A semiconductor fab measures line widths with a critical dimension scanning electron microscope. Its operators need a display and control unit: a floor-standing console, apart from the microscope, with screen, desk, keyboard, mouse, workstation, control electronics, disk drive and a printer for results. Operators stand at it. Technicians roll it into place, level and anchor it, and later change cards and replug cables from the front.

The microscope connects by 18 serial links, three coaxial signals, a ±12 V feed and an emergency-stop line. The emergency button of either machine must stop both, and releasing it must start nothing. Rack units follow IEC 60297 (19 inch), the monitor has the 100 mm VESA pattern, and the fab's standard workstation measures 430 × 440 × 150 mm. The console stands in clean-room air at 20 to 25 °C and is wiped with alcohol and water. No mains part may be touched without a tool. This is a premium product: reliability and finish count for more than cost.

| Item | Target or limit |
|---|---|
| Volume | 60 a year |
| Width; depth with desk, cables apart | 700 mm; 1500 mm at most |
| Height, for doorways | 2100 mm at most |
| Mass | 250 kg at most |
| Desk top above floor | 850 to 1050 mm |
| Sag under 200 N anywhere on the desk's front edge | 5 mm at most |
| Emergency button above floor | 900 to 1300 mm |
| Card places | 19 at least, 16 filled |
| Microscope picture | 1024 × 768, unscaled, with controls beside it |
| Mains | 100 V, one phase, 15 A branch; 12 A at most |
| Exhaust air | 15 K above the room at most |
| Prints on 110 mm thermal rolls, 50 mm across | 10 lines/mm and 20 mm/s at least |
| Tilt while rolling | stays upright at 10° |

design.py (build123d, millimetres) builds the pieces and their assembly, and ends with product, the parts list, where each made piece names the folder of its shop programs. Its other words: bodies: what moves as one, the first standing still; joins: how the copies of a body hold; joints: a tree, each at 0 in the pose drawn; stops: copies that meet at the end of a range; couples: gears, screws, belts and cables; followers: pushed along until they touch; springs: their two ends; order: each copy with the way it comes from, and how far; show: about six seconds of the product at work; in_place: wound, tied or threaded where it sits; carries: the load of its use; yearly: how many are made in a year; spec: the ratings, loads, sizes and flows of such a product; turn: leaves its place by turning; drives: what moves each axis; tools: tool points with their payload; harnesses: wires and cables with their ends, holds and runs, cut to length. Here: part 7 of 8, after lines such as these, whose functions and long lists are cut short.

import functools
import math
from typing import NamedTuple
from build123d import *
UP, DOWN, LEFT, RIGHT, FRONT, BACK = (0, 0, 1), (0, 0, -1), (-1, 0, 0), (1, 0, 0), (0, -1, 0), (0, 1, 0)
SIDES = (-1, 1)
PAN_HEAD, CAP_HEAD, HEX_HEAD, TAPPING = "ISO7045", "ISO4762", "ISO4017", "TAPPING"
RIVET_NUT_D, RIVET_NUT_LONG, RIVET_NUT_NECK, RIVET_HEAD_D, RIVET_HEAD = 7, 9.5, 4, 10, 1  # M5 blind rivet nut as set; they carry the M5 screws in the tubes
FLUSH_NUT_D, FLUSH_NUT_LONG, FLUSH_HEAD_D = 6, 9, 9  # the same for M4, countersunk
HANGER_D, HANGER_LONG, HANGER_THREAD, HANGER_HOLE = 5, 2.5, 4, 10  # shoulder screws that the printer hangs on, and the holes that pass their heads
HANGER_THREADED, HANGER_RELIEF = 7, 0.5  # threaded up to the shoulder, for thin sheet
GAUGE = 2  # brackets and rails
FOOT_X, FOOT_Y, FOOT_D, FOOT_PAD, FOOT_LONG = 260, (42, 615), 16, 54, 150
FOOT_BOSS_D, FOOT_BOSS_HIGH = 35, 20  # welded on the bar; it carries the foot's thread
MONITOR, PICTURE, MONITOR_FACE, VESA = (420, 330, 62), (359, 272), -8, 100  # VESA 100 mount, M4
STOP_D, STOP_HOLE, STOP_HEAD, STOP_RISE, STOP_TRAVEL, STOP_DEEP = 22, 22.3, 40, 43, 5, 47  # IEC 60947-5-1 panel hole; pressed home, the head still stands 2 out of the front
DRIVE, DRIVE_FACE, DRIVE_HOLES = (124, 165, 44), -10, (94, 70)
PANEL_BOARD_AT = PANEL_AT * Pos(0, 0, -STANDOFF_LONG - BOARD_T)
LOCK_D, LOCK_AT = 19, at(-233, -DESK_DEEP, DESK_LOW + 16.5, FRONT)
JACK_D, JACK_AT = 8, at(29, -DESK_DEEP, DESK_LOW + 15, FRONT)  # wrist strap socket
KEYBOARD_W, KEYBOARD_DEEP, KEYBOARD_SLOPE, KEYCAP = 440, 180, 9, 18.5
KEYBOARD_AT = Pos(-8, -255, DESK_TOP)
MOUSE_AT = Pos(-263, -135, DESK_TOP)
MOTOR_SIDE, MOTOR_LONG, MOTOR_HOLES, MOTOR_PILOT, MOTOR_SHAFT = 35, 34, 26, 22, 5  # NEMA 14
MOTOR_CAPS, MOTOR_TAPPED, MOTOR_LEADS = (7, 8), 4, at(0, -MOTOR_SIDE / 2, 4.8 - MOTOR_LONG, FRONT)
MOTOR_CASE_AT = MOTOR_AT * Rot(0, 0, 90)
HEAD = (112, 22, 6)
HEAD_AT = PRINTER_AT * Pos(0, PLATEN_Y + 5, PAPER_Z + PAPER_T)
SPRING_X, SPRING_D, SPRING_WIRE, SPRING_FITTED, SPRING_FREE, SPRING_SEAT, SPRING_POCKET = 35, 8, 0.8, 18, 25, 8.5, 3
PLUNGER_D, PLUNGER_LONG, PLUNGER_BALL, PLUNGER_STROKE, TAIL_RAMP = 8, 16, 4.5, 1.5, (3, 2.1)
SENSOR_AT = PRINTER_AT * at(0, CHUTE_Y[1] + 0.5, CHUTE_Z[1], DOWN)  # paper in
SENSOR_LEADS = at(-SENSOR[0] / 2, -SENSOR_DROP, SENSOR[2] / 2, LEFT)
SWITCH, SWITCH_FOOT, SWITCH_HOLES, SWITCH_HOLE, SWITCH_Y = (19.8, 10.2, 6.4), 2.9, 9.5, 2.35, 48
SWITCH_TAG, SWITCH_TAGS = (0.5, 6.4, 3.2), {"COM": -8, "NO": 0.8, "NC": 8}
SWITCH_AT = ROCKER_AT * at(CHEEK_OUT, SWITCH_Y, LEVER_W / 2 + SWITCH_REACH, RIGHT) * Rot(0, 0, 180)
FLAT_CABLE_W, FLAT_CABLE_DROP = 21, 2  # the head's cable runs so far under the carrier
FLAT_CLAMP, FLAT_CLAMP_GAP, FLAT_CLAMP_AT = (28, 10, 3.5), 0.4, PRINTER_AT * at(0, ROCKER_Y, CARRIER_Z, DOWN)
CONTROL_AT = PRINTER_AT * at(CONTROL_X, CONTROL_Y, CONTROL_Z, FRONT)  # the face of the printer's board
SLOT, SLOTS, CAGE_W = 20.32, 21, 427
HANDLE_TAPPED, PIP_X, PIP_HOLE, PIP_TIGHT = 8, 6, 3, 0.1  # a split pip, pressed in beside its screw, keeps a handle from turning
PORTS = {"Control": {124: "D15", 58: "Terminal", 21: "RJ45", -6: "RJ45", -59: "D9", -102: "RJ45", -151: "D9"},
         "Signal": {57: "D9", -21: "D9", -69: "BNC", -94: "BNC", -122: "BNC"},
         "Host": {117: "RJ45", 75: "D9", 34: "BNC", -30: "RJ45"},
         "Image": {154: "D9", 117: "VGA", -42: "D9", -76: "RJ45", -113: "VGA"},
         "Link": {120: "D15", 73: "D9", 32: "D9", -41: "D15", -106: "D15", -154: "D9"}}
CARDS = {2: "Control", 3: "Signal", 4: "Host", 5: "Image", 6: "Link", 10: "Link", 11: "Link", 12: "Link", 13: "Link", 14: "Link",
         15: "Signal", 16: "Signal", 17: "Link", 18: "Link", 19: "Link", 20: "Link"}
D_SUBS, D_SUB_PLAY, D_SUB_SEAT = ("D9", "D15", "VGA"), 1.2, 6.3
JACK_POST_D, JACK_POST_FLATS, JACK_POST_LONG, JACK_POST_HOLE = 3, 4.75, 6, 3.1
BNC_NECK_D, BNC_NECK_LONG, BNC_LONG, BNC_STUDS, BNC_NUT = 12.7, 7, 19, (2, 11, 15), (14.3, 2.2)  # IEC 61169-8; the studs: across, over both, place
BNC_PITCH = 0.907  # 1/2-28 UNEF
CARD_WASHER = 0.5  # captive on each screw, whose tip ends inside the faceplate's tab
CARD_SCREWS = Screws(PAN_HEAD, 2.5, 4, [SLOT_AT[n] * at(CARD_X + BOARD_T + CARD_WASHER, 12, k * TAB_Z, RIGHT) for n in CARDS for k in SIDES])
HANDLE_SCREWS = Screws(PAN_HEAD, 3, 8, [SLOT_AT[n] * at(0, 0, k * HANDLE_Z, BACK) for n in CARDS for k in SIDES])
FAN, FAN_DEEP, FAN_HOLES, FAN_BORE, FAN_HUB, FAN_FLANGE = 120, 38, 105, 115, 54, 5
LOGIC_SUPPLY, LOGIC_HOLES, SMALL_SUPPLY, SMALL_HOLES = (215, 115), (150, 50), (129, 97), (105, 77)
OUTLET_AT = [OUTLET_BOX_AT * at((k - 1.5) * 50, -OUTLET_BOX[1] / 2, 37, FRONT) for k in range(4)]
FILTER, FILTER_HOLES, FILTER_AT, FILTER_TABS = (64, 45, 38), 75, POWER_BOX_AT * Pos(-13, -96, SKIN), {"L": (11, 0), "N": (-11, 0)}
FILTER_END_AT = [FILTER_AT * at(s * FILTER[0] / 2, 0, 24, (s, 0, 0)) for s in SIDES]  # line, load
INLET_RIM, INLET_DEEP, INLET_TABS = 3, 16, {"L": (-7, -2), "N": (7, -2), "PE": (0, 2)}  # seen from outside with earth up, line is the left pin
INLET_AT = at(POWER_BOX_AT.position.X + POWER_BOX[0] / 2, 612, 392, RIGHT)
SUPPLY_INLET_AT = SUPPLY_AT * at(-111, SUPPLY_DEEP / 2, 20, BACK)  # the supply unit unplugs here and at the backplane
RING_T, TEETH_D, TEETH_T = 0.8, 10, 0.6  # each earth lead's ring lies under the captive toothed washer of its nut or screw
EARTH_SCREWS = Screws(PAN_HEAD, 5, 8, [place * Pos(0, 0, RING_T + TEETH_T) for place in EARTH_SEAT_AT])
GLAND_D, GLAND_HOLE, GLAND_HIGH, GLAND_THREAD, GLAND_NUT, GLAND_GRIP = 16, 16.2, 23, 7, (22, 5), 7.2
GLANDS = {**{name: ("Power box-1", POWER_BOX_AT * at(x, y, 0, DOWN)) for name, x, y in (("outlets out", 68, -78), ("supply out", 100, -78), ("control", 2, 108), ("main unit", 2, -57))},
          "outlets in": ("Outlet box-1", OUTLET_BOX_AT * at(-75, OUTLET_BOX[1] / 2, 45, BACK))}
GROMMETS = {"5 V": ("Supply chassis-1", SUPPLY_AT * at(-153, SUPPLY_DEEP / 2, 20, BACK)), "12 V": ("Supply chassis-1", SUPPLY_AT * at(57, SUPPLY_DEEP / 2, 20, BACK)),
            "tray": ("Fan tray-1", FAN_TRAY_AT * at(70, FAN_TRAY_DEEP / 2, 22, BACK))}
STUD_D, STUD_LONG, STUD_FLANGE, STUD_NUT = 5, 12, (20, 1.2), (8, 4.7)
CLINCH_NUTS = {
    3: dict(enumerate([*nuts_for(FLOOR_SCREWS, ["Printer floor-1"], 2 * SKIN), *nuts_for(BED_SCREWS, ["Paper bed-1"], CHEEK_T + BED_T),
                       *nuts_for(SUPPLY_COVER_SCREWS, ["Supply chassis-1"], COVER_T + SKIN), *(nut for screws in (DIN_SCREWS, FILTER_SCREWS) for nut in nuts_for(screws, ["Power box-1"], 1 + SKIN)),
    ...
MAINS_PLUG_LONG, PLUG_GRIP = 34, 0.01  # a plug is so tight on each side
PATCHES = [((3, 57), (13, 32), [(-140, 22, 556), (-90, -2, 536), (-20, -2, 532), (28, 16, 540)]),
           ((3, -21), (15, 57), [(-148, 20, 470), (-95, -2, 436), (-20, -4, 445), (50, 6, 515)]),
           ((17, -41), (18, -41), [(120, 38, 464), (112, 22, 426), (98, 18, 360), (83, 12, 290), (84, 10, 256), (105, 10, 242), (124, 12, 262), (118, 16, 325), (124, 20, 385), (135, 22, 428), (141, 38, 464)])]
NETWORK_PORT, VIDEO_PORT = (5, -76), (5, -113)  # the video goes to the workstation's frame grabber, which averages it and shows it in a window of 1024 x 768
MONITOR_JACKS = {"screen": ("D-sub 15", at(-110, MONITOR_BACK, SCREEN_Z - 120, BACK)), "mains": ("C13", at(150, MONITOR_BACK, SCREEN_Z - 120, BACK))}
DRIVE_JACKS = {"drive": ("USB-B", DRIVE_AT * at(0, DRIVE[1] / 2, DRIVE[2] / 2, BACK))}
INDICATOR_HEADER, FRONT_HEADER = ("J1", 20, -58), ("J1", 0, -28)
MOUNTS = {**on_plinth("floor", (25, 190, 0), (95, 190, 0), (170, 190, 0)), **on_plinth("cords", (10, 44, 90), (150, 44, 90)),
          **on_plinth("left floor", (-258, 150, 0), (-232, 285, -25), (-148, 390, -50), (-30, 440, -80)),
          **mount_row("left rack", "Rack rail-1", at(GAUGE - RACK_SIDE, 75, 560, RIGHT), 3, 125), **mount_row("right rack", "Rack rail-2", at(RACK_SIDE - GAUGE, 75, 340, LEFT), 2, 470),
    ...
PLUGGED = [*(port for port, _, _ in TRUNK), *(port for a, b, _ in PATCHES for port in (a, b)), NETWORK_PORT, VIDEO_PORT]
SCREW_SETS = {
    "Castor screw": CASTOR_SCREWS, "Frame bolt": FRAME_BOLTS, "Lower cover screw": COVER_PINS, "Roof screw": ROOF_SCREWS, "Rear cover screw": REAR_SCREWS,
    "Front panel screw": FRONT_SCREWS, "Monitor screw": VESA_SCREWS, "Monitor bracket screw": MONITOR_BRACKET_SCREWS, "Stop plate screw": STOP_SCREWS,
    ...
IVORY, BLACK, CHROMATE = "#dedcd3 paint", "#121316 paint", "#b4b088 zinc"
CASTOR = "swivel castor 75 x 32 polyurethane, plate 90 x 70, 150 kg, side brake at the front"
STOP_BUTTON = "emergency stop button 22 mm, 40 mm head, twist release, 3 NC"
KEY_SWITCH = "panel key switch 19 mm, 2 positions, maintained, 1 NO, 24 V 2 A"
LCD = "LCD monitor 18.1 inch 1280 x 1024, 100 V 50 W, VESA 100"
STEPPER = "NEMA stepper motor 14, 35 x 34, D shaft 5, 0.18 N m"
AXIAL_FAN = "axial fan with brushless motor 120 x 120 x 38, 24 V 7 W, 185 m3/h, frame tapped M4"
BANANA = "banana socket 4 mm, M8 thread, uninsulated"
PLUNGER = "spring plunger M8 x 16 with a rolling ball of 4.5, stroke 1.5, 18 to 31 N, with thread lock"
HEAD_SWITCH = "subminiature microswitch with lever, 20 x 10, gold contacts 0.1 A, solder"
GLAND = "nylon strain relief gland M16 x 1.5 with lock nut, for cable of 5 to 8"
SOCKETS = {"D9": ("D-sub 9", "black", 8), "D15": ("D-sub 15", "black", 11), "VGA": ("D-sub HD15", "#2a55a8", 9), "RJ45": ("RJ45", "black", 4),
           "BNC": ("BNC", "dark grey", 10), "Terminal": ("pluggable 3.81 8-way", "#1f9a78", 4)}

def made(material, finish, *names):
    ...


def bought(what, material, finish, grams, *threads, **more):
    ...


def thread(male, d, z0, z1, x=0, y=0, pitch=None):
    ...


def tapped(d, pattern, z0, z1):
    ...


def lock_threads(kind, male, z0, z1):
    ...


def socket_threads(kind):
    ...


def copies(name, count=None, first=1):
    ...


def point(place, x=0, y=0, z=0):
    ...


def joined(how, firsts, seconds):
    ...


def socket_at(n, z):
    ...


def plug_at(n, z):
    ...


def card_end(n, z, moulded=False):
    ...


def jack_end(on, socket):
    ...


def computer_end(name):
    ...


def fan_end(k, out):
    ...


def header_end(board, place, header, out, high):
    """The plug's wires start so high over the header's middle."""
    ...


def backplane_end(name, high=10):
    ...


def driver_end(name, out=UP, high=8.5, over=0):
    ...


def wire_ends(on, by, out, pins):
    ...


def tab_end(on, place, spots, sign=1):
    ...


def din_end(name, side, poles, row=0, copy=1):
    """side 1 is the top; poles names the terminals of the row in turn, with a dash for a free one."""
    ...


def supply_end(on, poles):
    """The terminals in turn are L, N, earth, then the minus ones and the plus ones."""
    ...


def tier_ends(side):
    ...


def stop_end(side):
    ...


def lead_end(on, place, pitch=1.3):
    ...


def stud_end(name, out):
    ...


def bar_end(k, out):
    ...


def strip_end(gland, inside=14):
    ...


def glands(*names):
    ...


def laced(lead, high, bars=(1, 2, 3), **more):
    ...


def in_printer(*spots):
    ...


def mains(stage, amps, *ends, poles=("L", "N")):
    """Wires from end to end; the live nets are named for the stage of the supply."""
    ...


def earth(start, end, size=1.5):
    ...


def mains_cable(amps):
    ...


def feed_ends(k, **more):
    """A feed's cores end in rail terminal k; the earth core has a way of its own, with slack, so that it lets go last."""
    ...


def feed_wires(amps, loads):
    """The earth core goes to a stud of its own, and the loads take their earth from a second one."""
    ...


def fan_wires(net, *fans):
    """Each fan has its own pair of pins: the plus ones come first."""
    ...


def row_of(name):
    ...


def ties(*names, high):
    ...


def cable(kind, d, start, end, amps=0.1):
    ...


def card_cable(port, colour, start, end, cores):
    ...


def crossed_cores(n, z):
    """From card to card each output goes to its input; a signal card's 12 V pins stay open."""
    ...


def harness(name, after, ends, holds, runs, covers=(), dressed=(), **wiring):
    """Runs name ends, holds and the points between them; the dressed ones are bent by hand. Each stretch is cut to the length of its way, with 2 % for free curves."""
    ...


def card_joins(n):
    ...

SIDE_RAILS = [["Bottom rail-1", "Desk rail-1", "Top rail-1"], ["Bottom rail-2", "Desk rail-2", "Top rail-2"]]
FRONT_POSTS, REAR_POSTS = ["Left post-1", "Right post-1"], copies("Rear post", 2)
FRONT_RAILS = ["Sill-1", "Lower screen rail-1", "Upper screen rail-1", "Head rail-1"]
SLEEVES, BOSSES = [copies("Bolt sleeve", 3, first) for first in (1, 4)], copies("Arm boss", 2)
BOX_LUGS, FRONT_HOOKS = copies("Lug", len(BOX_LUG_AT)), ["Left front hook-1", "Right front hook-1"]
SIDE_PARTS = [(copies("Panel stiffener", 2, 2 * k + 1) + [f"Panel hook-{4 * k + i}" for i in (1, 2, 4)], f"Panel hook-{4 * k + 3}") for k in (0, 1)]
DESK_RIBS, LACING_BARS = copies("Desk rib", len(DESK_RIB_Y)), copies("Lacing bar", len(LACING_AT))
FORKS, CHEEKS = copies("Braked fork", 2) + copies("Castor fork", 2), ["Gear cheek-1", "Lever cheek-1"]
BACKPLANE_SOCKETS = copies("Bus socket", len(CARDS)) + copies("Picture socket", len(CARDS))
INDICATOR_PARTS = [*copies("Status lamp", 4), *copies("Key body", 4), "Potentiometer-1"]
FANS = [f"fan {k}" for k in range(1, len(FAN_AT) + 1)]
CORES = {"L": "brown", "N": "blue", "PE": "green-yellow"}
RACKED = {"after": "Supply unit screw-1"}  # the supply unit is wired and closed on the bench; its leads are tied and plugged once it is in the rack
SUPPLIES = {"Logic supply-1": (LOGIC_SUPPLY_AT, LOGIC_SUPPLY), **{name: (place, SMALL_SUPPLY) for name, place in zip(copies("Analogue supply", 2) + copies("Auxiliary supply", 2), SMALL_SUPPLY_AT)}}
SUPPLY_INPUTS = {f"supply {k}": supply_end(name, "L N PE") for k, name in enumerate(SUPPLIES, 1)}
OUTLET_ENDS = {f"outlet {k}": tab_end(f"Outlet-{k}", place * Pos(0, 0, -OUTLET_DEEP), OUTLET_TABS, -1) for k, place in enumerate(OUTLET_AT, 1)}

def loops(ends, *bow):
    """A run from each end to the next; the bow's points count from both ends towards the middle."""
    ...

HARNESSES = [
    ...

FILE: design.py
    *(harness(f"Patch {k}", "Trunk plug-1", {"a": card_end(*a), "b": card_end(*b)}, {}, [["a", *way, "b"]], cables=[card_cable(a, "grey", "a", "b", crossed_cores(*a))])
      for k, (a, b, way) in enumerate(PATCHES, 1)),
    harness("Workstation leads", "Mouse-1",
            {"network card": card_end(*NETWORK_PORT), "image card": card_end(*VIDEO_PORT),
             "keyboard lead": {"on": "Keyboard-1", "by": "lead", "at": point(KEYBOARD_AT, -100, KEYBOARD_DEEP, 40), "out": BACK},
             "mouse lead": {"on": "Mouse-1", "by": "lead", "at": point(MOUSE_AT, 0, 56, 10), "out": BACK},
             **{name: computer_end(name) for name in ("network", "image", "keyboard", "mouse")}},
            {**ties(*row_of("left rack"), *row_of("left deck"), high=11), **ties("keyboard post", high=8.5)},
            [row_of("left deck"), [*row_of("left rack"), (-254, 75, 860), (-240, 85, 918), (-246, 135, 956), "left deck 1"],
             ["network card", (-140, 48, 438), (-200, 36, 422), (-245, 48, 450), (-259, 70, 510), "left rack 1"],
             ["image card", (-135, 42, 392), (-158, 40, 350), (-200, 42, 298), (-245, 62, 300), (-260, 82, 380), "left rack 1"],
             ["keyboard post", (-262, 85, 1005), (-259, 160, 962), "left deck 1"],
             ["keyboard lead", (-120, -48, 1003), (-165, -48, 1036), (-215, -66, 1044), (-250, -60, 1028), (-262, -28, 1018), "keyboard post"],
             ["mouse lead", (-270, -58, 972), (-274, -66, 1010), (-250, -84, 1032), (-215, -74, 1030), (-215, -42, 1018), (-250, -14, 1017), "keyboard post"],
             ["left deck 4", (-250, 650, 954), (-222, 664, 962), (-193, 653, 968), "keyboard"],
             ["left deck 4", (-250, 648, 960), (-222, 662, 978), (-193, 652, 988), "mouse"],
             ["left deck 4", (-254, 665, 962), (-215, 696, 992), (-165, 672, 1008), "network"],
             ["left deck 4", (-252, 675, 950), (-195, 712, 960), (-132, 688, 973), "image"]], ["ties"] * 2,
            cables=[cable("blue Cat6", 5.5, "network card", "network"), cable("black data cable", 6, "image card", "image"),
                    cable("black USB cable", 3.5, "keyboard lead", "keyboard"), cable("black USB cable", 3, "mouse lead", "mouse")]),
    harness("Screen lead", "Trunk plug-1", {"monitor": jack_end("Monitor-1", MONITOR_JACKS["screen"]), "screen": computer_end("screen")}, ties("strap right", high=8.5),
            [["monitor", (-105, 135, 1290), (-70, 215, 1190), (-40, 300, 1112), "strap right", (-32, 560, 1104), (-25, 665, 1098), (-22, 700, 1062), (-20, 678, 1030), "screen"]],
            cables=[cable("black data cable", 6, "monitor", "screen")]),
    harness("Disk lead", "Trunk plug-1", {"disk": jack_end("Disk drive-1", DRIVE_JACKS["drive"]), "drive": computer_end("drive")}, ties("strap left", high=7.5),
            [["disk", (-100, 230, 1120), (-84, 320, 1104), "strap left", (-74, 560, 1104), (-70, 648, 1106), (-70, 680, 1082), (-70, 660, 1057), "drive"]],
            cables=[cable("grey USB cable", 4, "disk", "drive", 0.5)]),
    harness("Mains cords", "Trunk plug-1",
            {**{f"plug {k}": {"on": f"Mains plug-{k}", "by": "mould", "at": point(OUTLET_AT[k + 1], z=2 + MAINS_PLUG_LONG), "out": FRONT} for k in (1, 2)},
             "workstation": computer_end("mains"), "monitor": jack_end("Monitor-1", MONITOR_JACKS["mains"])},
            ties(*(mount for name in ("cords", "right rack", "right deck", "cord post") for mount in row_of(name)), high=12),
            [[*row_of("cords"), (215, 50, 180), (256, 68, 218), "right rack 1", (256, 72, 420), (205, 66, 570), (200, 72, 660), (252, 75, 755), "right rack 2"],
             ["plug 1", (-90, 60, 196), (-50, 42, 181), "cords 1"], ["plug 2", (-42, 68, 200), (-20, 49, 186), "cords 1"],
             ["right rack 2", (254, 80, 860), (242, 95, 920), (248, 140, 956), *row_of("right deck"), (256, 670, 968), (225, 705, 1010), (194, 685, 1036), "workstation"],
             ["right rack 2", (252, 70, 865), (246, 62, 930), (256, 58, 1010), (281, 52, 1068), *row_of("cord post"), (278, 72, 1280), (235, 130, 1300), (185, 146, 1301), (155, 128, 1301), "monitor"]], ["ties"],
            cables=[cable("3x1.5 black mains cable", 7.1, "plug 1", "workstation", 3.5), cable("3x1.5 black mains cable", 7.1, "plug 2", "monitor", 0.5)]),
    harness("Inlet wires", "Breaker bracket screw-1",
            {"inlet": tab_end("Mains inlet-1", INLET_AT * Pos(0, 0, -INLET_DEEP), INLET_TABS, -1), "breaker": din_end("Breaker", 1, "L N"), "stud": stud_end("inlet", LEFT)}, {}, [],
            dressed=[["inlet", (-66, 612, 391), (-70, 640, 388), (-54, 668, 386), (-47, 671, 372), "breaker"], ["inlet", (-64, 614, 394), (-90, 640, 408), (-90, 674, 425), "stud"]],
            wires=[*mains("", 10, "inlet", "breaker"), earth("inlet.PE", "stud.1")]),
    harness("Filter wires", "Breaker bracket screw-1", {"breaker": din_end("Breaker", -1, "L N"), "filter": tab_end("Mains filter-1", FILTER_END_AT[0], FILTER_TABS)}, {}, [],
            dressed=[["breaker", (-47, 671, 246), (-47, 640, 220), (-50, 608, 205), (-68, 604, 204), "filter"]], wires=mains(1, 10, "breaker", "filter")),
    harness("Contactor wires", "DIN rail screw-1",
            {"filter": tab_end("Mains filter-1", FILTER_END_AT[1], FILTER_TABS), "contactor": din_end("Contactor", -1, "L N -"), "control": din_end("Control supply", -1, "L N PE -"),
             "stud": stud_end("control supply", LEFT)}, {}, [],
            dressed=[["filter", (-194, 605, 204), (-198, 620, 205), (-190, 636, 208), (-130, 634, 224), (-105, 614, 242), "contactor"], ["contactor", (-104, 614, 244), (-112, 648, 226), (-160, 662, 230), (-173, 664, 243), "control"],
                     ["control", (-175, 666, 236), (-172, 688, 186), (-152, 693, 174), "stud"]],
            wires=[*mains(2, 10, "filter", "contactor"), *mains(2, 0.5, "contactor", "control"), earth("control.PE", "stud.1")]),
    harness("Terminal wires", "DIN rail screw-1",
            {"contactor": din_end("Contactor", 1, "L N -"), "stud": stud_end("terminals", FRONT), **{f"block {k}": din_end("Rail terminal", 1, "L N PE", copy=k) for k in (1, 2)}},
            {"fork": {"at": (-215, 607, 374), "along": DOWN}}, [],
            dressed=[["contactor", (-105, 610, 378), (-125, 600, 388), (-185, 600, 390), (-214, 606, 394), "fork"], ["stud", (-230, 640, 425), (-216, 612, 404), "fork"],
                     ["fork", (-206, 607, 352), "block 1"], ["fork", (-223, 607, 352), "block 2"]],
            wires=[wire for k, amps in ((1, 4), (2, 5.1)) for wire in (*mains(3, amps, "contactor", f"block {k}"), earth("stud.1", f"block {k}.PE"))]),
    harness("Outlet feed", "Outlet-1",
            {**feed_ends(1, after="DIN rail screw-1"), "near": strip_end("outlets out"), "far": strip_end("outlets in", 10), **OUTLET_ENDS,
             "feed stud": stud_end("outlet feed", FRONT), "stud": stud_end("outlets", RIGHT)},
            {**glands("outlets in"), "outlets out": {**glands("outlets out")["outlets out"], "after": "DIN rail screw-1"}},
            [["near", "outlets out", (-204, 400, 226), "outlets in", "far"]],
            dressed=[["near", (-210, 610, 225), (-204, 612, 250), (-202, 608, 266), "block"], ["near", (-212, 640, 222), (-212, 640, 256), (-211, 608, 260), "block earth"],
                     ["far", "outlet 1"], ["far", (-196, 200, 217), (-186, 186, 232), (-172, 164, 232), (-147, 166, 234), "feed stud"],
                     *loops(OUTLET_ENDS, (2, 28, 0), (15, 40, -6)), ["outlet 4", (-47, 182, 212), (-56, 198, 230), (-70, 200, 234), "stud"]],
            cables=[mains_cable(4)], wires=feed_wires(4, list(OUTLET_ENDS))),
    harness("Supply feed", "Supply unit screw-1", {**feed_ends(2), "near": strip_end("supply out"), "far": jack_end("Supply inlet-1", ("C13", SUPPLY_INLET_AT * Pos(0, 0, INLET_RIM)))},
            {**glands("supply out"), **ties(*row_of("power box"), high=9), **laced("mains", 4, (3,))},
            [["near", "supply out", (-243, 528, 226), (-243, 522, 256), (-243, 562, 298), *row_of("power box"), (-232, 560, 460), (-150, 495, 530), (-75, 422, 590), "bar 3",
              (-68, 426, 686), (-90, 492, 722), (-106, 508, 762), (-111, 482, 784), "far"]],
            dressed=[["near", (-242, 610, 225), (-226, 612, 248), (-221, 608, 266), "block"], ["near", (-243, 640, 222), (-232, 640, 256), (-230, 608, 260), "block earth"]],
            cables=[mains_cable(5.1)], wires=[*mains(3, 5.1, "block", "near"), earth("block earth.PE", "near.PE")]),
    harness("Supply wires", "Small supply screw-1",
            {"inlet": tab_end("Supply inlet-1", SUPPLY_INLET_AT * Pos(0, 0, -INLET_DEEP), INLET_TABS, -1), **SUPPLY_INPUTS, "feed stud": stud_end("supply feed", FRONT), "stud": stud_end("supplies", FRONT)},
            ties("supply mains", high=9), [],
            dressed=[["inlet", "supply 1"], ["inlet", (-110, 374, 784), (-100, 364, 774), (-90, 354, 770), (-72, 358, 769), "feed stud"],
                     *loops(SUPPLY_INPUTS, (0, 26, 4), (8, 34, 26), (30, 34, 40))[:-1], ["supply 4", (191, 360, 786), (193, 372, 804), (197, 358, 822), (204, 300, 824), "supply mains"],
                     ["supply mains", (204, 165, 824), (201, 138, 812), (192, 134, 790), (172, 134, 785), "supply 5"], ["supply 5", (170, 140, 780), (188, 152, 771), (190, 168, 769), "stud"]],
            wires=[*mains(3, 5.1, "inlet", "supply 1"), *mains(3, 5.1, *SUPPLY_INPUTS, poles=CORES), earth("inlet.PE", "feed stud.1"), earth("supply 5.PE", "stud.1")]),
    harness("Logic feed", "Small supply screw-1", {"supply": supply_end("Logic supply-1", "- - - 4 5 6 1 2 3"), "backplane": {**backplane_end("5 V", 29), **RACKED}}, laced("5 V", 6, **RACKED),
            [["supply", (-153, 412, 785), (-151, 446, 772), (-138, 446, 725), (-114, 422, 680), "bar 3", "bar 2", "bar 1", (-110, 413, 364), (-110, 398, 350), "backplane"]], ["ties"],
            wires=[[net, f"supply.{pin}", f"backplane.{pin}", f"2.5 mm2 {colour}", 10] for net, first, colour in (("+5V", 1, "red"), ("GND", 4, "black")) for pin in range(first, first + 3)]),
    harness("Small feeds", "Small supply screw-1", {**{key: supply_end(name, "- - - - minus plus") for key, name in zip(("high", "low", "aux", "printer"), list(SUPPLIES)[1:])}, "backplane": {**backplane_end("12 V", 24), **RACKED}},
            {"fork": {"at": point(GROMMETS["12 V"][1], z=-10), "along": BACK}, **ties("supply 24 V", high=7.5), **laced("12 V", 5, **RACKED)},
            [["fork", (58, 434, 781), (72, 442, 742), (100, 420, 680), "bar 3", "bar 2", "bar 1", (105, 410, 364), (105, 394, 350), "backplane"]], ["ties"],
            dressed=[["high", (-42, 368, 782), (-25, 384, 778), (40, 384, 780), (55, 390, 784), "fork"], ["low", "fork"], ["aux", (156, 368, 782), (139, 384, 778), (74, 384, 780), (59, 390, 784), "fork"],
                     ["printer", (178, 167, 786), (200, 176, 798), (206, 205, 807), "supply 24 V"], ["supply 24 V", (206, 372, 806), (192, 392, 796), (150, 390, 789), (76, 385, 787), (60, 390, 786), "fork"]],
            wires=[[net, start, f"backplane.{pin}", f"AWG16 {colour}", amps] for pin, (net, start, colour, amps) in enumerate((
                ("+12V_IN", "high.plus", "yellow", 3), ("-12V_IN", "low.minus", "violet", 3), ("PRINTER_IN", "printer.plus", "red", 2.5), ("+24V", "aux.plus", "orange", 1.5),
                ("GND", "high.minus", "black", 3), ("GND", "low.plus", "black", 3), ("GND", "printer.minus", "black", 2.5), ("GND", "aux.minus", "black", 1.5)), 1)]),
    harness("Control loom", "Tray screw-1",
            {"channels": din_end("Safety relay", 1, "S11 S12 S21 S22"), "contacts": din_end("Safety relay", 1, "S33 S34 13 14", 1), "relay": din_end("Safety relay", 1, "- A1 A2 -", 2),
             "coil": din_end("Contactor", 1, "A1 21 22 A2", 1), "supply": din_end("Control supply", 1, "P1 P2 M1 M2"), "stop in": stop_end(1), "stop out": stop_end(-1), **tier_ends(1),
             "key": wire_ends("Key switch-1", "solder", BACK, {str(k): point(LOCK_AT, 4 * s, 0, -39) for k, s in enumerate(SIDES, 1)}),
             "backplane": backplane_end("status"), "indicator": header_end("Indicator board-1", PANEL_BOARD_AT, INDICATOR_HEADER, BACK, 10)},
            {"fan": {"at": point(GLANDS["control"][1], z=-30), "along": BACK}, "front": {"at": (-200, 110, 902), "along": FRONT}, "stop": {"at": (-200, 75, 1030), "along": UP}, **glands("control"), **laced("status", 4.5),
             **ties(*row_of("control deck"), high=9.5), **ties(*row_of("desk"), high=7.5), **ties("rail left", "rail middle", "rail right", *row_of("control post"), "rail top", high=8.5)},
            [["bar 2", "bar 3", (-188, 422, 700), (-198, 478, 810), (-200, 494, 890), (-200, 474, 925), *row_of("control deck"), (-200, 190, 920), (-200, 145, 903), "front"],
             ["fan", "control", (-148, 520, 408), (-170, 450, 425), (-183, 422, 475), "bar 2"],
             ["front", (-200, 82, 908), (-200, 74, 950), "stop", (-200, 72, 1130), (-196, 54, 1180), (-178, 49, 1194), "rail left", "rail middle", "rail right", (240, 50, 1204), (262, 32, 1248),
              *row_of("control post"), (258, 28, 1552), (236, 48, 1590), "rail top", (231, 46, 1645), (231, 26, 1652), "indicator"],
             ["front", (-206, 70, 904), (-228, 20, 909), *row_of("desk"), (-233, -425, 912), "key"],
             ["backplane", (-185, 392, 350), (-185, 410, 365), "bar 1", "bar 2"]], ["spiral"] * 4,
            dressed=[["fan", (-145, 624, 402), (-145, 630, 380), "channels"], ["fan", (-145, 640, 405), (-145, 650, 385), "contacts"], ["fan", (-145, 658, 411), (-145, 670, 388), "relay"],
                     ["fan", (-140, 626, 408), (-114, 642, 400), (-111, 644, 376), "coil"], ["fan", (-150, 630, 410), (-172, 654, 408), (-176, 664, 380), "supply"],
                     ["fan", (-138, 620, 408), (-100, 620, 402), (-82, 608, 384), (-81, 607, 362), "lower"], ["fan", (-138, 624, 408), (-100, 630, 400), (-82, 628, 384), (-81, 627, 362), "upper"],
                     ["stop", (-205, 70, 1046), (-227, 53, 1056), "stop out"], ["stop", (-206, 76, 1090), (-214, 70, 1136), (-228, 53, 1138), "stop in"]],
            wires=[[net, start, end, f"AWG22 {colour}", amps] for net, start, end, colour, amps in (
                ("+24V", "supply.P1", "key.1", "red", 0.1), ("KEYED", "key.2", "backplane.5", "orange", 0.1), ("COOL", "backplane.6", "relay.A1", "orange", 0.1), ("GND", "supply.M1", "relay.A2", "black", 0.1),
                ("+24V", "supply.P1", "contacts.13", "red", 0.25), ("COIL", "contacts.14", "coil.A1", "orange", 0.25), ("GND", "supply.M1", "coil.A2", "black", 0.25),
                *(wire for k in (1, 2) for wire in ((f"S{k}1", f"channels.S{k}1", f"stop in.{k}", "yellow", 0.05), (f"S{k}_BUTTON", f"stop out.{k}", f"lower.{k}", "yellow", 0.05),
                                                    (f"S{k}2", f"upper.{k + 3}", f"channels.S{k}2", "yellow", 0.05))),
                ("EMO_OUT", "upper.6", "stop in.3", "orange", 0.05), ("EMO_BACK", "stop out.3", "lower.3", "orange", 0.05),
                ("+24V", "supply.P2", "indicator.1", "red", 0.1), ("GND", "supply.M2", "indicator.2", "black", 0.1),
                ("START_A", "contacts.S33", "indicator.3", "white", 0.02), ("START_B", "indicator.4", "coil.21", "white", 0.02), ("DROPPED", "coil.22", "contacts.S34", "white", 0.02),
                *((net, f"backplane.{k}", f"indicator.{k + 4}", "grey", 0.02) for k, net in enumerate(("STATUS>POWER", "GND", "SYSRESET", "SYSFAIL"), 1)))]),
    *(harness(f"{name.capitalize()} earth", "DIN rail screw-1", {"stud": stud_end(name, out), "bar": bar_end(k, side)}, {}, [], dressed=[["stud", *way, "bar"]], wires=[earth("stud.1", "bar.1", 2.5)])
      for name, out, k, side, way in (("plinth", BACK, 1, LEFT, [(182, 548, 174), (190, 574, 179)]), ("frame", BACK, 2, RIGHT, [(268, 560, 187), (256, 597, 180)]),
                                      ("power box", UP, 3, LEFT, [(-14, 658, 292), (4, 656, 302), (100, 636, 292), (178, 622, 240), (192, 620, 182)]))),
    # A cover's lead is long enough to lift the cover off
    *(harness(f"{name.capitalize()} earth", "Lid screw-1", {"cover": stud_end(name, out), "frame": end}, {}, [["cover", *way, "frame"]], wires=[earth("cover.1", "frame.1", 2.5)])
      for name, out, end, way in (("left side", BACK, stud_end("left rail", BACK), [(-294, 495, 305), (-282, 535, 280), (-264, 530, 225), (-266, 490, 191)]),
                                  ("right side", BACK, bar_end(4, RIGHT), [(293, 515, 305), (276, 570, 302), (268, 670, 285), (262, 690, 230), (258, 650, 184)]),
                                  ("roof", BACK, stud_end("top rail", BACK), [(200, 610, 1840), (215, 650, 1825), (250, 650, 1818), (268, 610, 1824)]),
                                  ("front", RIGHT, stud_end("head rail", DOWN), [(-60, -10, 1838), (-32, -4, 1805), (-10, 15, 1775), (15, 38, 1782)]),
                                  ("rear cover", LEFT, bar_end(5, LEFT), [(175, 770, 330), (155, 720, 295), (160, 680, 215), (190, 665, 182)]))),
    harness("Rack earth", "Fan tray screw-1", {"rack": stud_end("rack", DOWN), "frame": stud_end("right rail", FRONT)}, {}, [],
            dressed=[["rack", (256, 120, 205), (262, 142, 189), (269, 168, 190), "frame"]], wires=[earth("rack.1", "frame.1", 2.5)]),
    harness("Desk earth", "Tray screw-1", {"socket": {"on": "Wrist strap socket-1", "by": "solder", "at": point(JACK_AT, z=-16), "out": BACK}, "desk": stud_end("desk", LEFT), "post": stud_end("post", DOWN)},
            ties("desk middle", "desk right", high=6.5), [],
            dressed=[["socket", (30, -455, 910), "desk middle", (80, -160, 904), (92, -132, 904), "desk"], ["desk", (88, -130, 904), (88, -95, 904), "desk right", (225, -10, 908), (240, 16, 920), (250, 20, 970), (270, 20, 1008), "post"]],
            wires=[earth("socket.1", "desk.1"), earth("desk.1", "post.1")]),
    harness("Tray fans", "Tray fan screw-1", {"backplane": {**backplane_end("tray fans"), "after": "Cage screw-1"}, **{f"fan{k}": fan_end(k, BACK) for k in (1, 2, 3)}},
            {"tray": {"at": point(GROMMETS["tray"][1], z=-12), "along": BACK}, **ties("fan tray", high=6.5)},
            [["tray", (70, 372, 298), (70, 392, 322), (70, 378, 346), "backplane"],
             ["fan1", (-130, 308, 303), (-85, 313, 284), "fan tray", (55, 316, 290), "tray"], ["fan2", (8, 305, 306), (55, 312, 299), "tray"], ["fan3", (132, 306, 306), (85, 316, 297), "tray"]],
            ["sleeve"], wires=fan_wires("TRAY_FANS", "fan1", "fan2", "fan3")),
    harness("Rear fans", "Trunk plug-1", {"backplane": backplane_end("rear fans"), **{f"fan{k}": fan_end(k, UP) for k in (4, 5)}}, {**ties("fan panel", high=7.5), **laced("rear fans", 2.5)},
            [["fan panel", (2, 725, 785), (6, 600, 765), (10, 435, 700), "bar 3", "bar 2", "bar 1", (10, 408, 365), (10, 390, 350), "backplane"],
             ["fan4", (-90, 744, 708), (-15, 742, 725), "fan panel"], ["fan5", (90, 744, 708), (15, 742, 725), "fan panel"]],
            ["sleeve"], wires=fan_wires("REAR_FANS", "fan4", "fan5")),
    harness("Printer leads", "Printer screw-1", {"backplane": backplane_end("printer", 18), "workstation": computer_end("printer"), "power": {**driver_end("24 V", BACK, 18, 4), "out": BACK}, "data": driver_end("USB", BACK, 37, 6)},
            {**laced("printer", 3), **ties(*row_of("printer deck"), "under desk", high=9)},
            [[*row_of("printer deck"), (-62, 190, 920), (-75, 135, 900), (-140, 45, 891), "under desk"],
             ["backplane", (-20, 396, 350), (-20, 410, 366), "bar 1", "bar 2", "bar 3", (-24, 422, 700), (-48, 490, 815), (-58, 514, 888), (-60, 494, 922), "printer deck 1"],
             ["workstation", (-70, 680, 994), (-68, 712, 955), (-66, 708, 905), (-62, 660, 896), (-60, 560, 922), "printer deck 1"],
             ["under desk", (-146, -55, 884), (-143, -68, 830), (-143, -82, 789), "power"], ["under desk", (-156, -50, 884), (-164, -58, 830), (-166, -78, 790), "data"]], ["ties"],
            cables=[cable("grey USB cable", 4, "workstation", "data"),
                    {"kind": "2x0.5 grey cable", "d": 5, "from": "backplane", "to": "power", "cores": [["PRINTER", "1", "1", "red", 2.5], ["GND", "2", "2", "black", 2.5]]}]),
    harness("Stepper lead", "Cheek screw-1", {"motor": lead_end("Stepper motor-1", MOTOR_CASE_AT * MOTOR_LEADS), "board": driver_end("stepper")}, ties("stepper", high=6.5),
            [["motor", *in_printer((-27, 140, 14)), "stepper", *in_printer((-26, 197, 16), (-25, 230, 42), (-25, 250, 42)), "board"]], ["twisted"],
            wires=[[net, f"board.{pin}", f"motor.{pin}", f"AWG26 {colour}", 0.8] for pin, (net, colour) in enumerate((("A1", "black"), ("A2", "orange"), ("B1", "red"), ("B2", "white")), 1)]),
    harness("Head cable", "Cheek screw-1", {"head": {"on": "Print head-1", "by": "FFC 20", "at": point(HEAD_AT, 0, HEAD[1] / 2, HEAD[2] - FLAT_CABLE_DROP), "out": BACK, "row": RIGHT, "after": "Carrier screw-1"}, "board": driver_end("head", FRONT, 9, 1)},
            {"clamp": {"by": "Flat cable clamp-1", "at": point(FLAT_CLAMP_AT, z=FLAT_CABLE_DROP), "along": BACK, "row": RIGHT}},
            [["head", "clamp", *in_printer((0, 110, 96), (0, 148, 92), (0, 174, 55), (0, 195, 20)), "board"]], cables=[{"kind": "FFC 20-way 1.0 pitch", "from": "head", "to": "board", "amps": 0.3}]),

    harness("Printer loom", "Cheek screw-1",
            {"keys": header_end("Printer board-1", CONTROL_AT, FRONT_HEADER, BACK, 10), "sensor": lead_end("Photo sensor-1", SENSOR_AT * SENSOR_LEADS),
             "switch": wire_ends("Head switch-1", "solder", RIGHT, {tag: point(SWITCH_AT, SWITCH_TAGS[tag], 2 - SWITCH_FOOT - SWITCH_TAG[1], (SWITCH[2] + SWITCH_TAG[2]) / 2) for tag in ("COM", "NO")}),
             "front": driver_end("front"), **{name: {**driver_end(name), "keyed": "numbered sleeves"} for name in ("paper", "lever")}},
            {"meeting": {"at": point(MOUNTS["printer"][1], 0, -25, 7.5), "along": BACK}, **ties("printer", high=7.5)}, [["meeting", "printer"]],
            dressed=[["keys", *in_printer((93, 55, 35), (88, 120, 12)), "meeting"], ["sensor", *in_printer((-24, 46, 74), (-28, 57, 73), (-18, 66, 72), (46, 66, 72), (74, 66, 72), (80, 90, 42), (84, 125, 12)), "meeting"],
                     ["switch", *in_printer((82, 124, 119), (88, 126, 106), (85, 130, 70), (83, 128, 30), (84, 134, 12)), "meeting"],
                     *(["printer", *in_printer((83, 195, 14), (x + 6, y - 12, 42), (x, y, 40)), name] for name, x, y in (("paper", 37, 225), ("lever", 51, 225), ("front", 71, 240)))],
            wires=[*([net, f"front.{pin}", f"keys.{pin}", "AWG26 grey", 0.03] for pin, net in enumerate(("+5V", "LAMP0", "LAMP1", "LAMP2", "LAMP3", "FEED", "GND"), 1)),
                   *([net, f"paper.{pin}", f"sensor.{pin}", f"AWG26 {colour}", 0.02] for pin, (net, colour) in enumerate((("+5V", "red"), ("PAPER", "white"), ("GND", "black")), 1)),
                   ["LEVER", "lever.2", "switch.NO", "AWG26 white", 0.001], ["GND", "lever.3", "switch.COM", "AWG26 black", 0.001]]),  # a broken lead reads as head up
]

product = {
    "name": "CD-SEM display and control unit",
    "yearly": 60,
    "pieces": {
        **made("mild steel S235", BLACK, "Plinth deck", "Plinth side", "Plinth rib", "Castor bearer"),
        **made("stainless steel 304", "stainless steel", "Left post", "Right post", "Rear post", "Bottom rail", "Bolt sleeve", "Arm boss", "Desk rail", "Top rail",
               "Rear rail", "Lower screen rail", "Upper screen rail", "Head rail", "Sill", "Lug", "Foot bar", "Desk arm", "Desk bracket", "Desk rib", "Head lever", "Paper bed", "Detent block",
               "Supply cover", "Power box", "Power box lid", "Cover angle", "Left front hook", "Right front hook"),
        **made("PA12", "white plastic", "Paper chute"),
        **made("stainless spring steel 301", "stainless steel", "Tear blade"),
        "Foot boss": {"folder": "foot_boss", "material": "stainless steel 304", "finish": "stainless steel", "threads": [thread(False, FOOT_D, 0, FOOT_BOSS_HIGH)]},
        **made("stainless steel 304", "polished stainless steel", "Front panel", "Front cap", "Desk top", "Top corner"),
        **made("mild steel S235", IVORY, "Tray corner"),
        **made("steel DC01", IVORY, "Side panel", "Panel hook", "Cover hook", "Panel stiffener", "Roof", "Rear cover", "Hood", "Hood cheek", "Desk tray",
               "Printer shell", "Printer back", "Printer floor", "Paper door", "Paper trough", "Board bracket"),
        **made("steel DC01", BLACK, "Monitor bracket", "Drive cradle", "Fan tray", "Fan tray front"),
        **made("steel DC01", "#3c403c paint", "Rack rail"),
        **made("mild steel S235", "#d8b818 paint", "Stop plate"),
        **made("steel DC01", "#a4a8a0 paint", "Indicator plate"),
        **made("steel DC01", CHROMATE, "Supply panel", "Supply chassis", "Outlet box"),
        **made("steel DC01", "zinc steel", "Rack panel"),
        **made("galvanised steel DX51D", "zinc steel", "Computer deck", "Computer strap", "Computer stop", "Fan panel", "Fan guard", "Cable bridge", "Lacing bar", "Breaker bracket"),
        **made("aluminium 5052-H32", "aluminium", "Cage end", "Head carrier", "Blank faceplate", "Short faceplate", *(f"{kind} faceplate" for kind in PORTS)),
        **made("aluminium 6061-T6", "aluminium", "Cage rail", "Gear cheek", "Lever cheek", "Spring bar"),
        **made("aluminium 6061-T6", IVORY, "Door pull", "Lever paddle"),
        **made("stainless steel 303", "stainless steel", "Platen shaft", "Head shaft", "Guide rod"),
        **made("brass C360", "brass", "Platen gear", "Pinion", "Earth bar"),
        **made("acetal (POM)", "white plastic", "Idler"),
        **made("silicone", "dark grey rubber", "Platen sleeve"),
        **made("spring steel", "steel", "Head spring"),
        **made("foam", "black rubber", "Screen surround", "Strap pad"),
        **made("rubber EPDM", "#30363a rubber", "Cable curtain"),
        **made("acrylic", "clear", "Keyboard stop"),
        **made("PET", "white plastic", "Insulating strip"),
        **made("FR4", "green plastic", "Backplane", "Indicator board", "Printer board", "Driver board", *(f"{kind} card" for kind in PORTS)),
        **{name: {"bought": f"{s.standard} {'' if s.standard == TAPPING else 'M'}{s.d}x{s.length}"} for name, s in SCREW_SETS.items()},
        "Frame washer": {"bought": "ISO7089 M10"},
        "Rack nut": {"bought": "CLINCH M5"},
        **{f"Clinch nut M{d}": {"bought": f"CLINCH M{d}"} for d in CLINCH_NUTS},  # in stainless sheet they are of the hardened grade
        "Foot lock nut": {"bought": "ISO4035 M16"},
        "Gear set screw": {"bought": "ISO4026 M3x4"},
        "Indicator standoff": {"bought": "STANDOFF M3x14"},
        "Printer standoff": {"bought": "STANDOFF M3x14"},
        "Driver standoff": {"bought": "STANDOFF M3x14"},
        "Lever washer": bought("large washer M3, ISO 7093, 3.2 x 9 x 0.8", "zinc steel", "zinc steel", 0.35),
        "Photo sensor": bought("reflective photo sensor 25.4 x 11.5 x 6.4 with three leads, 5 V 20 mA", "PC", "black plastic", 3),
        "Head switch": bought(HEAD_SWITCH, "PBT-GF30", "black plastic", 1.6),
        "Head switch arm": bought(HEAD_SWITCH, "stainless spring steel 301", "stainless steel", 0.15),
        "Door magnet": {"bought": "MAGNET 4x2"},
        "Rivet nut": bought("blind rivet nut M5, flat head, A2, set in a wall of 2", "stainless steel 304", "stainless steel", 2, thread(False, 5, -RIVET_NUT_NECK, -RIVET_NUT_LONG), set=True),
        "Flush rivet nut": bought("blind rivet nut M4, countersunk head, A2, set in a wall of 2", "stainless steel 304", "stainless steel", 1.3, thread(False, 4, -RIVET_NUT_NECK, -FLUSH_NUT_LONG), set=True),
        "Weld nut": bought("hexagon weld nut DIN 929 M10", "mild steel S235", BLACK, 11, thread(False, 10, 0, 8)),
        "Castor plate": bought(CASTOR, "zinc steel", "zinc steel", 290),
        "Braked fork": bought(CASTOR, "zinc steel", "zinc steel", 310),
        "Castor fork": bought(CASTOR, "zinc steel", "zinc steel", 260),
        "Castor wheel": bought(CASTOR, "rubber PU", "black rubber", 190),
        "Levelling foot": bought("levelling foot, fixed steel base M16 x 125, base 54, 800 kg", "zinc steel", "zinc steel", 395, thread(True, FOOT_D, 25, FOOT_LONG)),
        "Sleeve hook": bought("self-adhesive peg 18 x 54", "ABS", "white plastic", 2),
        "Document sleeve": bought("document sleeve 125 x 405 with check sheet", "LDPE", "#e6e6ea plastic", 25, prop=True),
        "Monitor": bought(LCD, "ABS", "#0c0e12 plastic", 5200, *tapped(4, (VESA, VESA), 0, 8)),
        "Screen": bought(LCD, "glass", "#1e2226 plastic", 500),
        "Screen gasket": bought(LCD, "foam", "black rubber", 1),
        "Emergency stop body": bought(STOP_BUTTON, "PA6", "black plastic", 14, thread(True, STOP_D, -13, -0.5, pitch=1.5)),
        "Emergency stop head": bought(STOP_BUTTON, "PA6", "#d8302c plastic", 14),
        "Emergency stop nut": bought(STOP_BUTTON, "PA6", "grey plastic", 4, thread(False, STOP_D, -8, -2, pitch=1.5)),
        "Emergency stop contacts": bought(STOP_BUTTON, "PA6", "grey plastic", 28),
        "Disk drive": bought("magneto-optical disk drive 3.5 inch, cased, USB 5 V 2.5 W", "ABS", "#16191c plastic", 750, *tapped(3, DRIVE_HOLES, 0, 6.5)),
        "Status lamp": bought("square LED indicator 16 mm for boards, green, 20 mA", "PC", "#9ad88c plastic", 3),
        "Key body": bought("square push switch 16 mm for boards, momentary, 24 V 50 mA", "PA6", "black plastic", 2),
        "Key": bought("square push switch 16 mm for boards, momentary, 24 V 50 mA", "PC", "white plastic", 2),
        "Potentiometer": bought("board potentiometer 12 mm, 10 kohm, D shaft 6", "zinc", "zinc steel", 4),
        "Potentiometer shaft": bought("board potentiometer 12 mm, 10 kohm, D shaft 6", "aluminium", "aluminium", 2),
        "Knob": bought("push-on control knob 28 x 14 for a D shaft of 6", "ABS", "#d0d2cc plastic", 6),
        "Workstation": bought("desktop workstation 430 x 440 x 150 with an XGA frame grabber card, 100 V 350 W", "steel", "#55585c paint", 15000),
        "Key switch": bought(KEY_SWITCH, "zinc", "chrome", 32, thread(True, LOCK_D, -32, 0, pitch=1)),
        "Key barrel": bought(KEY_SWITCH, "zinc", "chrome", 16),
        "Key switch nut": bought(KEY_SWITCH, "brass", "chrome", 4, thread(False, LOCK_D, 0, 4, pitch=1)),
        "Wrist strap socket": bought(BANANA, "brass", "blackened steel", 6, thread(True, JACK_D, -16, 0, pitch=0.75)),
        "Socket nut": bought(BANANA, "brass", "chrome", 1, thread(False, JACK_D, 0, 3, pitch=0.75)),
        "Keyboard": bought("keyboard, full size, USB 5 V 0.5 W", "ABS", "#1c1f24 plastic", 850),
        "Mouse": bought("wheel mouse, USB 5 V 0.5 W", "ABS", "#1c1f24 plastic", 95),
        "Platen bush": bought("flanged sintered bush 6 x 10 x 10, flange 14 x 2", "sintered bronze", "bronze", 4.3),
        "Idler pin": bought("shoulder screw 6 x 10, M5, ISO 7379, 12.9", "steel", "blackened steel", 5.9, thread(True, 5, -2.4, -9.5)),
        "Door pin": bought("shoulder screw 4 x 4, M3, 12.9", "steel", "blackened steel", 1.6, thread(True, 3, -1.5, -6)),
        "Hanger pin": bought("shoulder screw 5 x 2.5, M4 fully threaded, A2", "stainless steel 304", "stainless steel", 2.5, thread(True, HANGER_THREAD, -HANGER_RELIEF, -HANGER_THREADED)),
        "Ball plunger": bought(PLUNGER, "steel", "blackened steel", 4, thread(True, PLUNGER_D, 0, -PLUNGER_LONG)),
        "Plunger ball": bought(PLUNGER, "steel", "ground steel", 0.4),
        "Stepper motor": bought(STEPPER, "die-cast aluminium", "aluminium", 32.2, *tapped(3, (MOTOR_HOLES, MOTOR_HOLES), 0, -MOTOR_TAPPED)),
        "Stepper stator": bought(STEPPER, "laminated steel", "black paint", 134),
        "Stepper shaft": bought(STEPPER, "stainless steel 303", "ground steel", 3.8),
        "Print head": bought("thermal line print head 104 mm, 300 dpi, 24 V 40 W, with thermistor", "aluminium", "aluminium", 45,
                             *(thread(False, 3, HEAD[2], 1, s * SPRING_X) for s in SIDES)),
        "Paper roll": bought("thermal paper roll 110 x 50", "paper", "white", 170, prop=True),
        "Paper web": bought("thermal paper 110 wide, off the roll", "paper", "white", 1, prop=True, flexible=True),
        "Print": bought("thermal print 110 wide", "paper", "white", 1),
        "Printer lamp": bought("LED 4 mm on a spacer, green, 10 mA", "PC", "#24382a plastic", 0.3),
        "Feed switch": bought("tact switch 12 x 12 with a round cap of 9, 12 V 50 mA", "PA6", "black plastic", 1),
        "Feed button": bought("tact switch 12 x 12 with a round cap of 9, 12 V 50 mA", "ABS", "white plastic", 0.7),
        "Card guide": bought("card guide 220 for boards of 1.6, with split press-in pegs", "PC V0", "#b02820 plastic", 9),
        "Card handle": bought("card handle 4 HP with a brass insert M3", "PC V0", "light grey plastic", 3, thread(False, HANDLE_SCREWS.d, 0, HANDLE_TAPPED)),
        "Card lamp": bought("LED 3 mm in an angled holder, green, 10 mA", "PC", "#24382a plastic", 0.4),
        "Card screw": bought("pan head screw M2.5 x 4 with captive plain washer", "zinc steel", "zinc steel", 0.45, thread(True, CARD_SCREWS.d, -CARD_WASHER, -CARD_SCREWS.length)),
        "Jack post": bought("D-sub jack post M3, hexagon 4.75 x 4.3", "brass", "chrome", 0.8, thread(True, JACK_POST_D, 0, -JACK_POST_LONG), thread(False, JACK_POST_D, D_SUB_SEAT - GAUGE, 0.7)),
        "BNC nut": bought("panel nut 1/2-28 for a BNC socket", "brass", "chrome", 0.9, thread(False, BNC_NECK_D, 0, BNC_NUT[1], pitch=BNC_PITCH)),
        "Bus socket": bought("IEC 60603-2 type C socket, 96-way, straight", "PBT-GF30", "light grey plastic", 12),
        "Bus plug": bought("IEC 60603-2 type C plug, 96-way, angled", "PBT-GF30", "light grey plastic", 13),
        "Picture socket": bought("IEC 60603-2 type C socket, 32-way, straight", "PBT-GF30", "light grey plastic", 10),
        "Picture plug": bought("IEC 60603-2 type C plug, 32-way, angled", "PBT-GF30", "light grey plastic", 10),
        **{f"{kind} socket": bought(f"{what} board socket, angled", "PBT-GF30", f"{colour} plastic", grams, *socket_threads(kind)) for kind, (what, colour, grams) in SOCKETS.items()},
        **{f"{kind} plug": bought(f"{SOCKETS[kind][0]} cable plug", "ABS", finish, grams, *lock_threads(kind, True, D_SUB_SEAT, D_SUB_SEAT - JACK_POST_D))
           for kind, finish, grams in (("D9", "#8c9088 plastic", 20), ("D15", "#a8aaa0 plastic", 24), ("VGA", "#1c3a9c plastic", 20), ("BNC", "chrome", 11), ("RJ45", "#6aa8d8 plastic", 4))},
        "Flat cable clamp": bought("self-adhesive clamp for flat cable to 22 wide", "PA6", "light grey plastic", 1),
        "Tie mount": bought("self-adhesive cable tie mount 19 x 19", "PA6", "light grey plastic", 1),
        "Cord clamp": bought("half of a two-screw cord clamp 30 x 16, for cable of 7 to 8", "PA6 V0", "light grey plastic", 3),
        "Notch edging": bought("self-adhesive nylon grommet edging for a 1.5 mm panel, 125 long", "PA6", "black plastic", 1.5),
        "Cable gland": bought(GLAND, "PA6", "light grey plastic", 6.4, thread(True, GLAND_D, 0, -GLAND_THREAD, pitch=1.5)),
        "Gland nut": bought(GLAND, "PA6", "light grey plastic", 1.3, thread(False, GLAND_D, 0, GLAND_NUT[1], pitch=1.5)),
        "Grommet": bought("nylon snap bushing for a 20 mm hole, bore 16, 1.5 mm panel", "PA6", "black plastic", 1.2),
        "Earth stud": bought("earthing stud M5 x 12 on a welding base of 20, A2", "stainless steel 304", "stainless steel", 4.4, thread(True, STUD_D, STUD_FLANGE[1], STUD_LONG)),
        "Earth nut": bought("hexagon nut M5 with captive toothed lock washer", "zinc steel", "zinc steel", 1.5, thread(False, STUD_D, 0, STUD_NUT[1])),
        "Earth screw": bought("pan head screw M5 x 8 with captive toothed lock washer", "zinc steel", "zinc steel", 2.8, thread(True, EARTH_SCREWS.d, -TEETH_T, -EARTH_SCREWS.length)),
        "Mains inlet": bought("IEC appliance inlet C20, 16 A, snap-in, 1.5 mm panel", "PA6", "black plastic", 16),
        "Supply inlet": bought("IEC appliance inlet C14, 10 A, snap-in, 1.5 mm panel", "PA6", "black plastic", 11),
        "Mains plug": bought("plug NEMA 5-15, round, 125 V 15 A", "PVC", "black plastic", 55),
        "Trunk plug": bought("heavy-duty modular connector in a hood 132 x 90, top entry, 11 modules of 25 ways 4 A and a coaxial one", "aluminium", "grey paint", 1100),
        "Fan motor frame": bought(AXIAL_FAN, "aluminium", "black paint", 300, *tapped(4, (FAN_HOLES, FAN_HOLES), 0, FAN_FLANGE),
                                  *tapped(4, (FAN_HOLES, FAN_HOLES), FAN_DEEP, FAN_DEEP - FAN_FLANGE)),
        "Fan rotor": bought(AXIAL_FAN, "PBT-GF30", "dark grey plastic", 124),
        "Logic supply": bought("enclosed power supply 5 V 200 W, 40 A, with power factor correction, 215 x 115 x 30", "aluminium", "aluminium", 660, *tapped(4, LOGIC_HOLES, 0, 4)),
        "Analogue supply": bought("enclosed power supply 12 V 100 W, 8.5 A, 129 x 97 x 30", "aluminium", "aluminium", 340, *tapped(3, SMALL_HOLES, 0, 2)),
        "Auxiliary supply": bought("enclosed power supply 24 V 108 W, 4.5 A, 129 x 97 x 30", "aluminium", "aluminium", 340, *tapped(3, SMALL_HOLES, 0, 2)),
        "Outlet": bought("snap-in outlet NEMA 5-15, 125 V 15 A", "PA6 V0", "black plastic", 14),
        "DIN rail": bought("top-hat rail IEC 60715 35 x 7.5, 236 long", "zinc steel", "zinc steel", 80),
        "Breaker rail": bought("top-hat rail IEC 60715 35 x 7.5, 44 long", "zinc steel", "zinc steel", 15),
        "End stop": bought("rail end clamp 8 mm", "PA6", "grey plastic", 9),
        "Breaker": bought("circuit breaker 2-pole C13 230 V, toggle for a padlock, with rail clip", "PA6", "light grey plastic", 230),
        "Contactor": bought("contactor 3-pole 25 A, coil 24 V DC, with rail clip", "PA6", "dark grey plastic", 520),
        "Safety relay": bought("safety relay 24 V, two channels, with rail clip", "PA6", "yellow plastic", 190),
        "Control supply": bought("rail power supply 24 V 2.5 A 60 W, 40 x 90 x 100, with rail clip", "PC V0", "grey plastic", 330),  # its current limit protects the AWG22 loom
        "Rail terminal": bought("rail terminal block, 3 poles, 4 mm2 32 A, with rail clip", "PA6", "grey plastic", 27),
        "Signal terminal": bought("two-tier rail terminal block, 6 poles, 2.5 mm2 24 A, with rail clip", "PA6", "grey plastic", 45),
        "Mains filter": bought("mains filter 250 V 16 A", "steel", "zinc steel", 210),
    },
    "bodies": {
        "cabinet": ["Plinth deck-1"],
        **{f"swivel {k}": [fork] for k, fork in enumerate(FORKS, 1)},
        **{f"wheel {k}": [f"Castor wheel-{k}"] for k in range(1, 5)},
        **{f"foot {k}": [f"Levelling foot-{k}", f"Foot lock nut-{k}"] for k in range(1, 5)},  # the nut rides down with the foot, and is then run up to the bar again
        **{name: [f"Fan rotor-{k}"] for k, name in enumerate(FANS, 1)},
        **{f"key {k}": [f"Key-{k}"] for k in range(1, 5)},
        "emergency stop": ["Emergency stop head-1"],
        "key switch": ["Key barrel-1"],
        "knob": ["Knob-1", "Potentiometer shaft-1"],
        "feed button": ["Feed button-1"],
        "paper door": ["Paper door-1", "Door pull-1", *copies("Pull screw")],
        "head lever": ["Head shaft-1", "Head carrier-1", "Print head-1", "Head lever-1", "Lever washer-1", "Lever paddle-1", "Flat cable clamp-1",
                       *copies("Head screw"), *copies("Carrier screw"), *copies("Lever screw"), *copies("Paddle screw")],
        "platen": ["Platen shaft-1", "Platen sleeve-1", "Platen gear-1", "Gear set screw-1"],
        "idler": ["Idler-1"],
        "stepper": ["Stepper shaft-1", "Pinion-1", "Gear set screw-2"],
        "detent": ["Plunger ball-1"],
        "head switch": ["Head switch arm-1"],
        "print": ["Print-1"],
    },
    "joins": [
        # MIG welds in the plinth, with 309L wire at the stainless foot bars; TIG welds in the frame, at the lugs and the front's hooks, and at the corners of hood, printer, front and desk
        *joined("weld", copies("Plinth side", 2), ["Plinth deck-1", *copies("Plinth rib", 2), *copies("Castor bearer", 2), *copies("Foot bar", 2)]),
        *joined("weld", copies("Plinth rib", 2) + copies("Weld nut", 6), ["Plinth deck-1"]),
        *(join for k in (1, 2) for join in joined("weld", copies("Foot boss", 2, 2 * k - 1), [f"Foot bar-{k}"])),
        *(join for k in (0, 1) for join in joined("weld", SIDE_RAILS[k], [FRONT_POSTS[k], REAR_POSTS[k]])),
        *joined("weld", FRONT_RAILS, FRONT_POSTS),
        *(join for k in (0, 1) for join in joined("weld", SLEEVES[k], SIDE_RAILS[k][:1]) + [[BOSSES[k], FRONT_POSTS[k], "weld"]]),
        *joined("weld", copies("Rear rail", 3), REAR_POSTS),
        *joined("weld", copies("Hood cheek", 2), ["Hood-1", "Rear cover-1"]),
        ["Printer back-1", "Printer shell-1", "weld"],
        *joined("weld", ["Front cap-1", *FRONT_HOOKS], ["Front panel-1"]),
        *joined("weld", copies("Tray corner", 2), ["Desk tray-1"]),
        *joined("weld", copies("Top corner", 2), ["Desk top-1"]),
        *joined("weld", BOX_LUGS, ["Power box-1"]),
        # Spot welds
        *(join for k, (parts, hook) in enumerate(SIDE_PARTS, 1) for join in joined("weld", parts, [f"Side panel-{k}"]) + [[hook, parts[0], "weld"]]),
        *joined("weld", DESK_RIBS, ["Desk top-1"]),
        *joined("weld", copies("Cover hook", 2), ["Rear cover-1"]),
        *joined("weld", ["Paper trough-1", "Board bracket-1"], ["Printer floor-1"]),
        ["Fan tray front-1", "Fan tray-1", "weld"],
        ["Supply panel-1", "Supply chassis-1", "weld"],
        # Set screws, shoulder screws, the lever's screw and the castors' screws get thread locker, which has no join here
        *joined("glue", ["Screen surround-1", "Cable curtain-1"], ["Front panel-1"]),
        *joined("glue", copies("Keyboard stop", 3), ["Desk top-1"]),
        ["Strap pad-1", "Computer strap-1", "glue"],
        ["Sleeve hook-1", "Side panel-1", "glue"],
        ["Notch edging-1", "Rear cover-1", "glue"],
        ["Flat cable clamp-1", "Head carrier-1", "glue"],
        ["Platen sleeve-1", "Platen shaft-1", "overmould"],
        *([f"Door magnet-{k}", cheek, "glue"] for k, cheek in enumerate(CHEEKS, 1)),
        *([f"Platen bush-{k}", cheek, "press"] for k, cheek in enumerate(CHEEKS, 1)),
        *joined("press", copies("Indicator standoff", 4), ["Indicator plate-1"]),
        *joined("press", copies("Printer standoff", 4), ["Board bracket-1"]),
        *joined("press", copies("Driver standoff", 4), ["Printer floor-1"]),
        ["Knob-1", "Potentiometer shaft-1", "press"],  # it grips the flat by a spring of its own
        *joined("press", copies("Card guide", SLOTS), ["Cage rail-1", "Cage rail-3"]),
        *joined("press", copies("Card guide", SLOTS, SLOTS + 1), ["Cage rail-2", "Cage rail-4"]),
        *joined("solder", INDICATOR_PARTS, ["Indicator board-1"]),
        *joined("solder", [*copies("Printer lamp", 4), "Feed switch-1"], ["Printer board-1"]),
        *joined("solder", BACKPLANE_SOCKETS, ["Backplane-1"]),
        *(join for n in CARDS for join in card_joins(n)),
        # Plugs hold by their contacts and by jack screws, bayonets or latches, and come out by hand
        *([plug_at(*port), socket_at(*port), "press"] for port in PLUGGED),
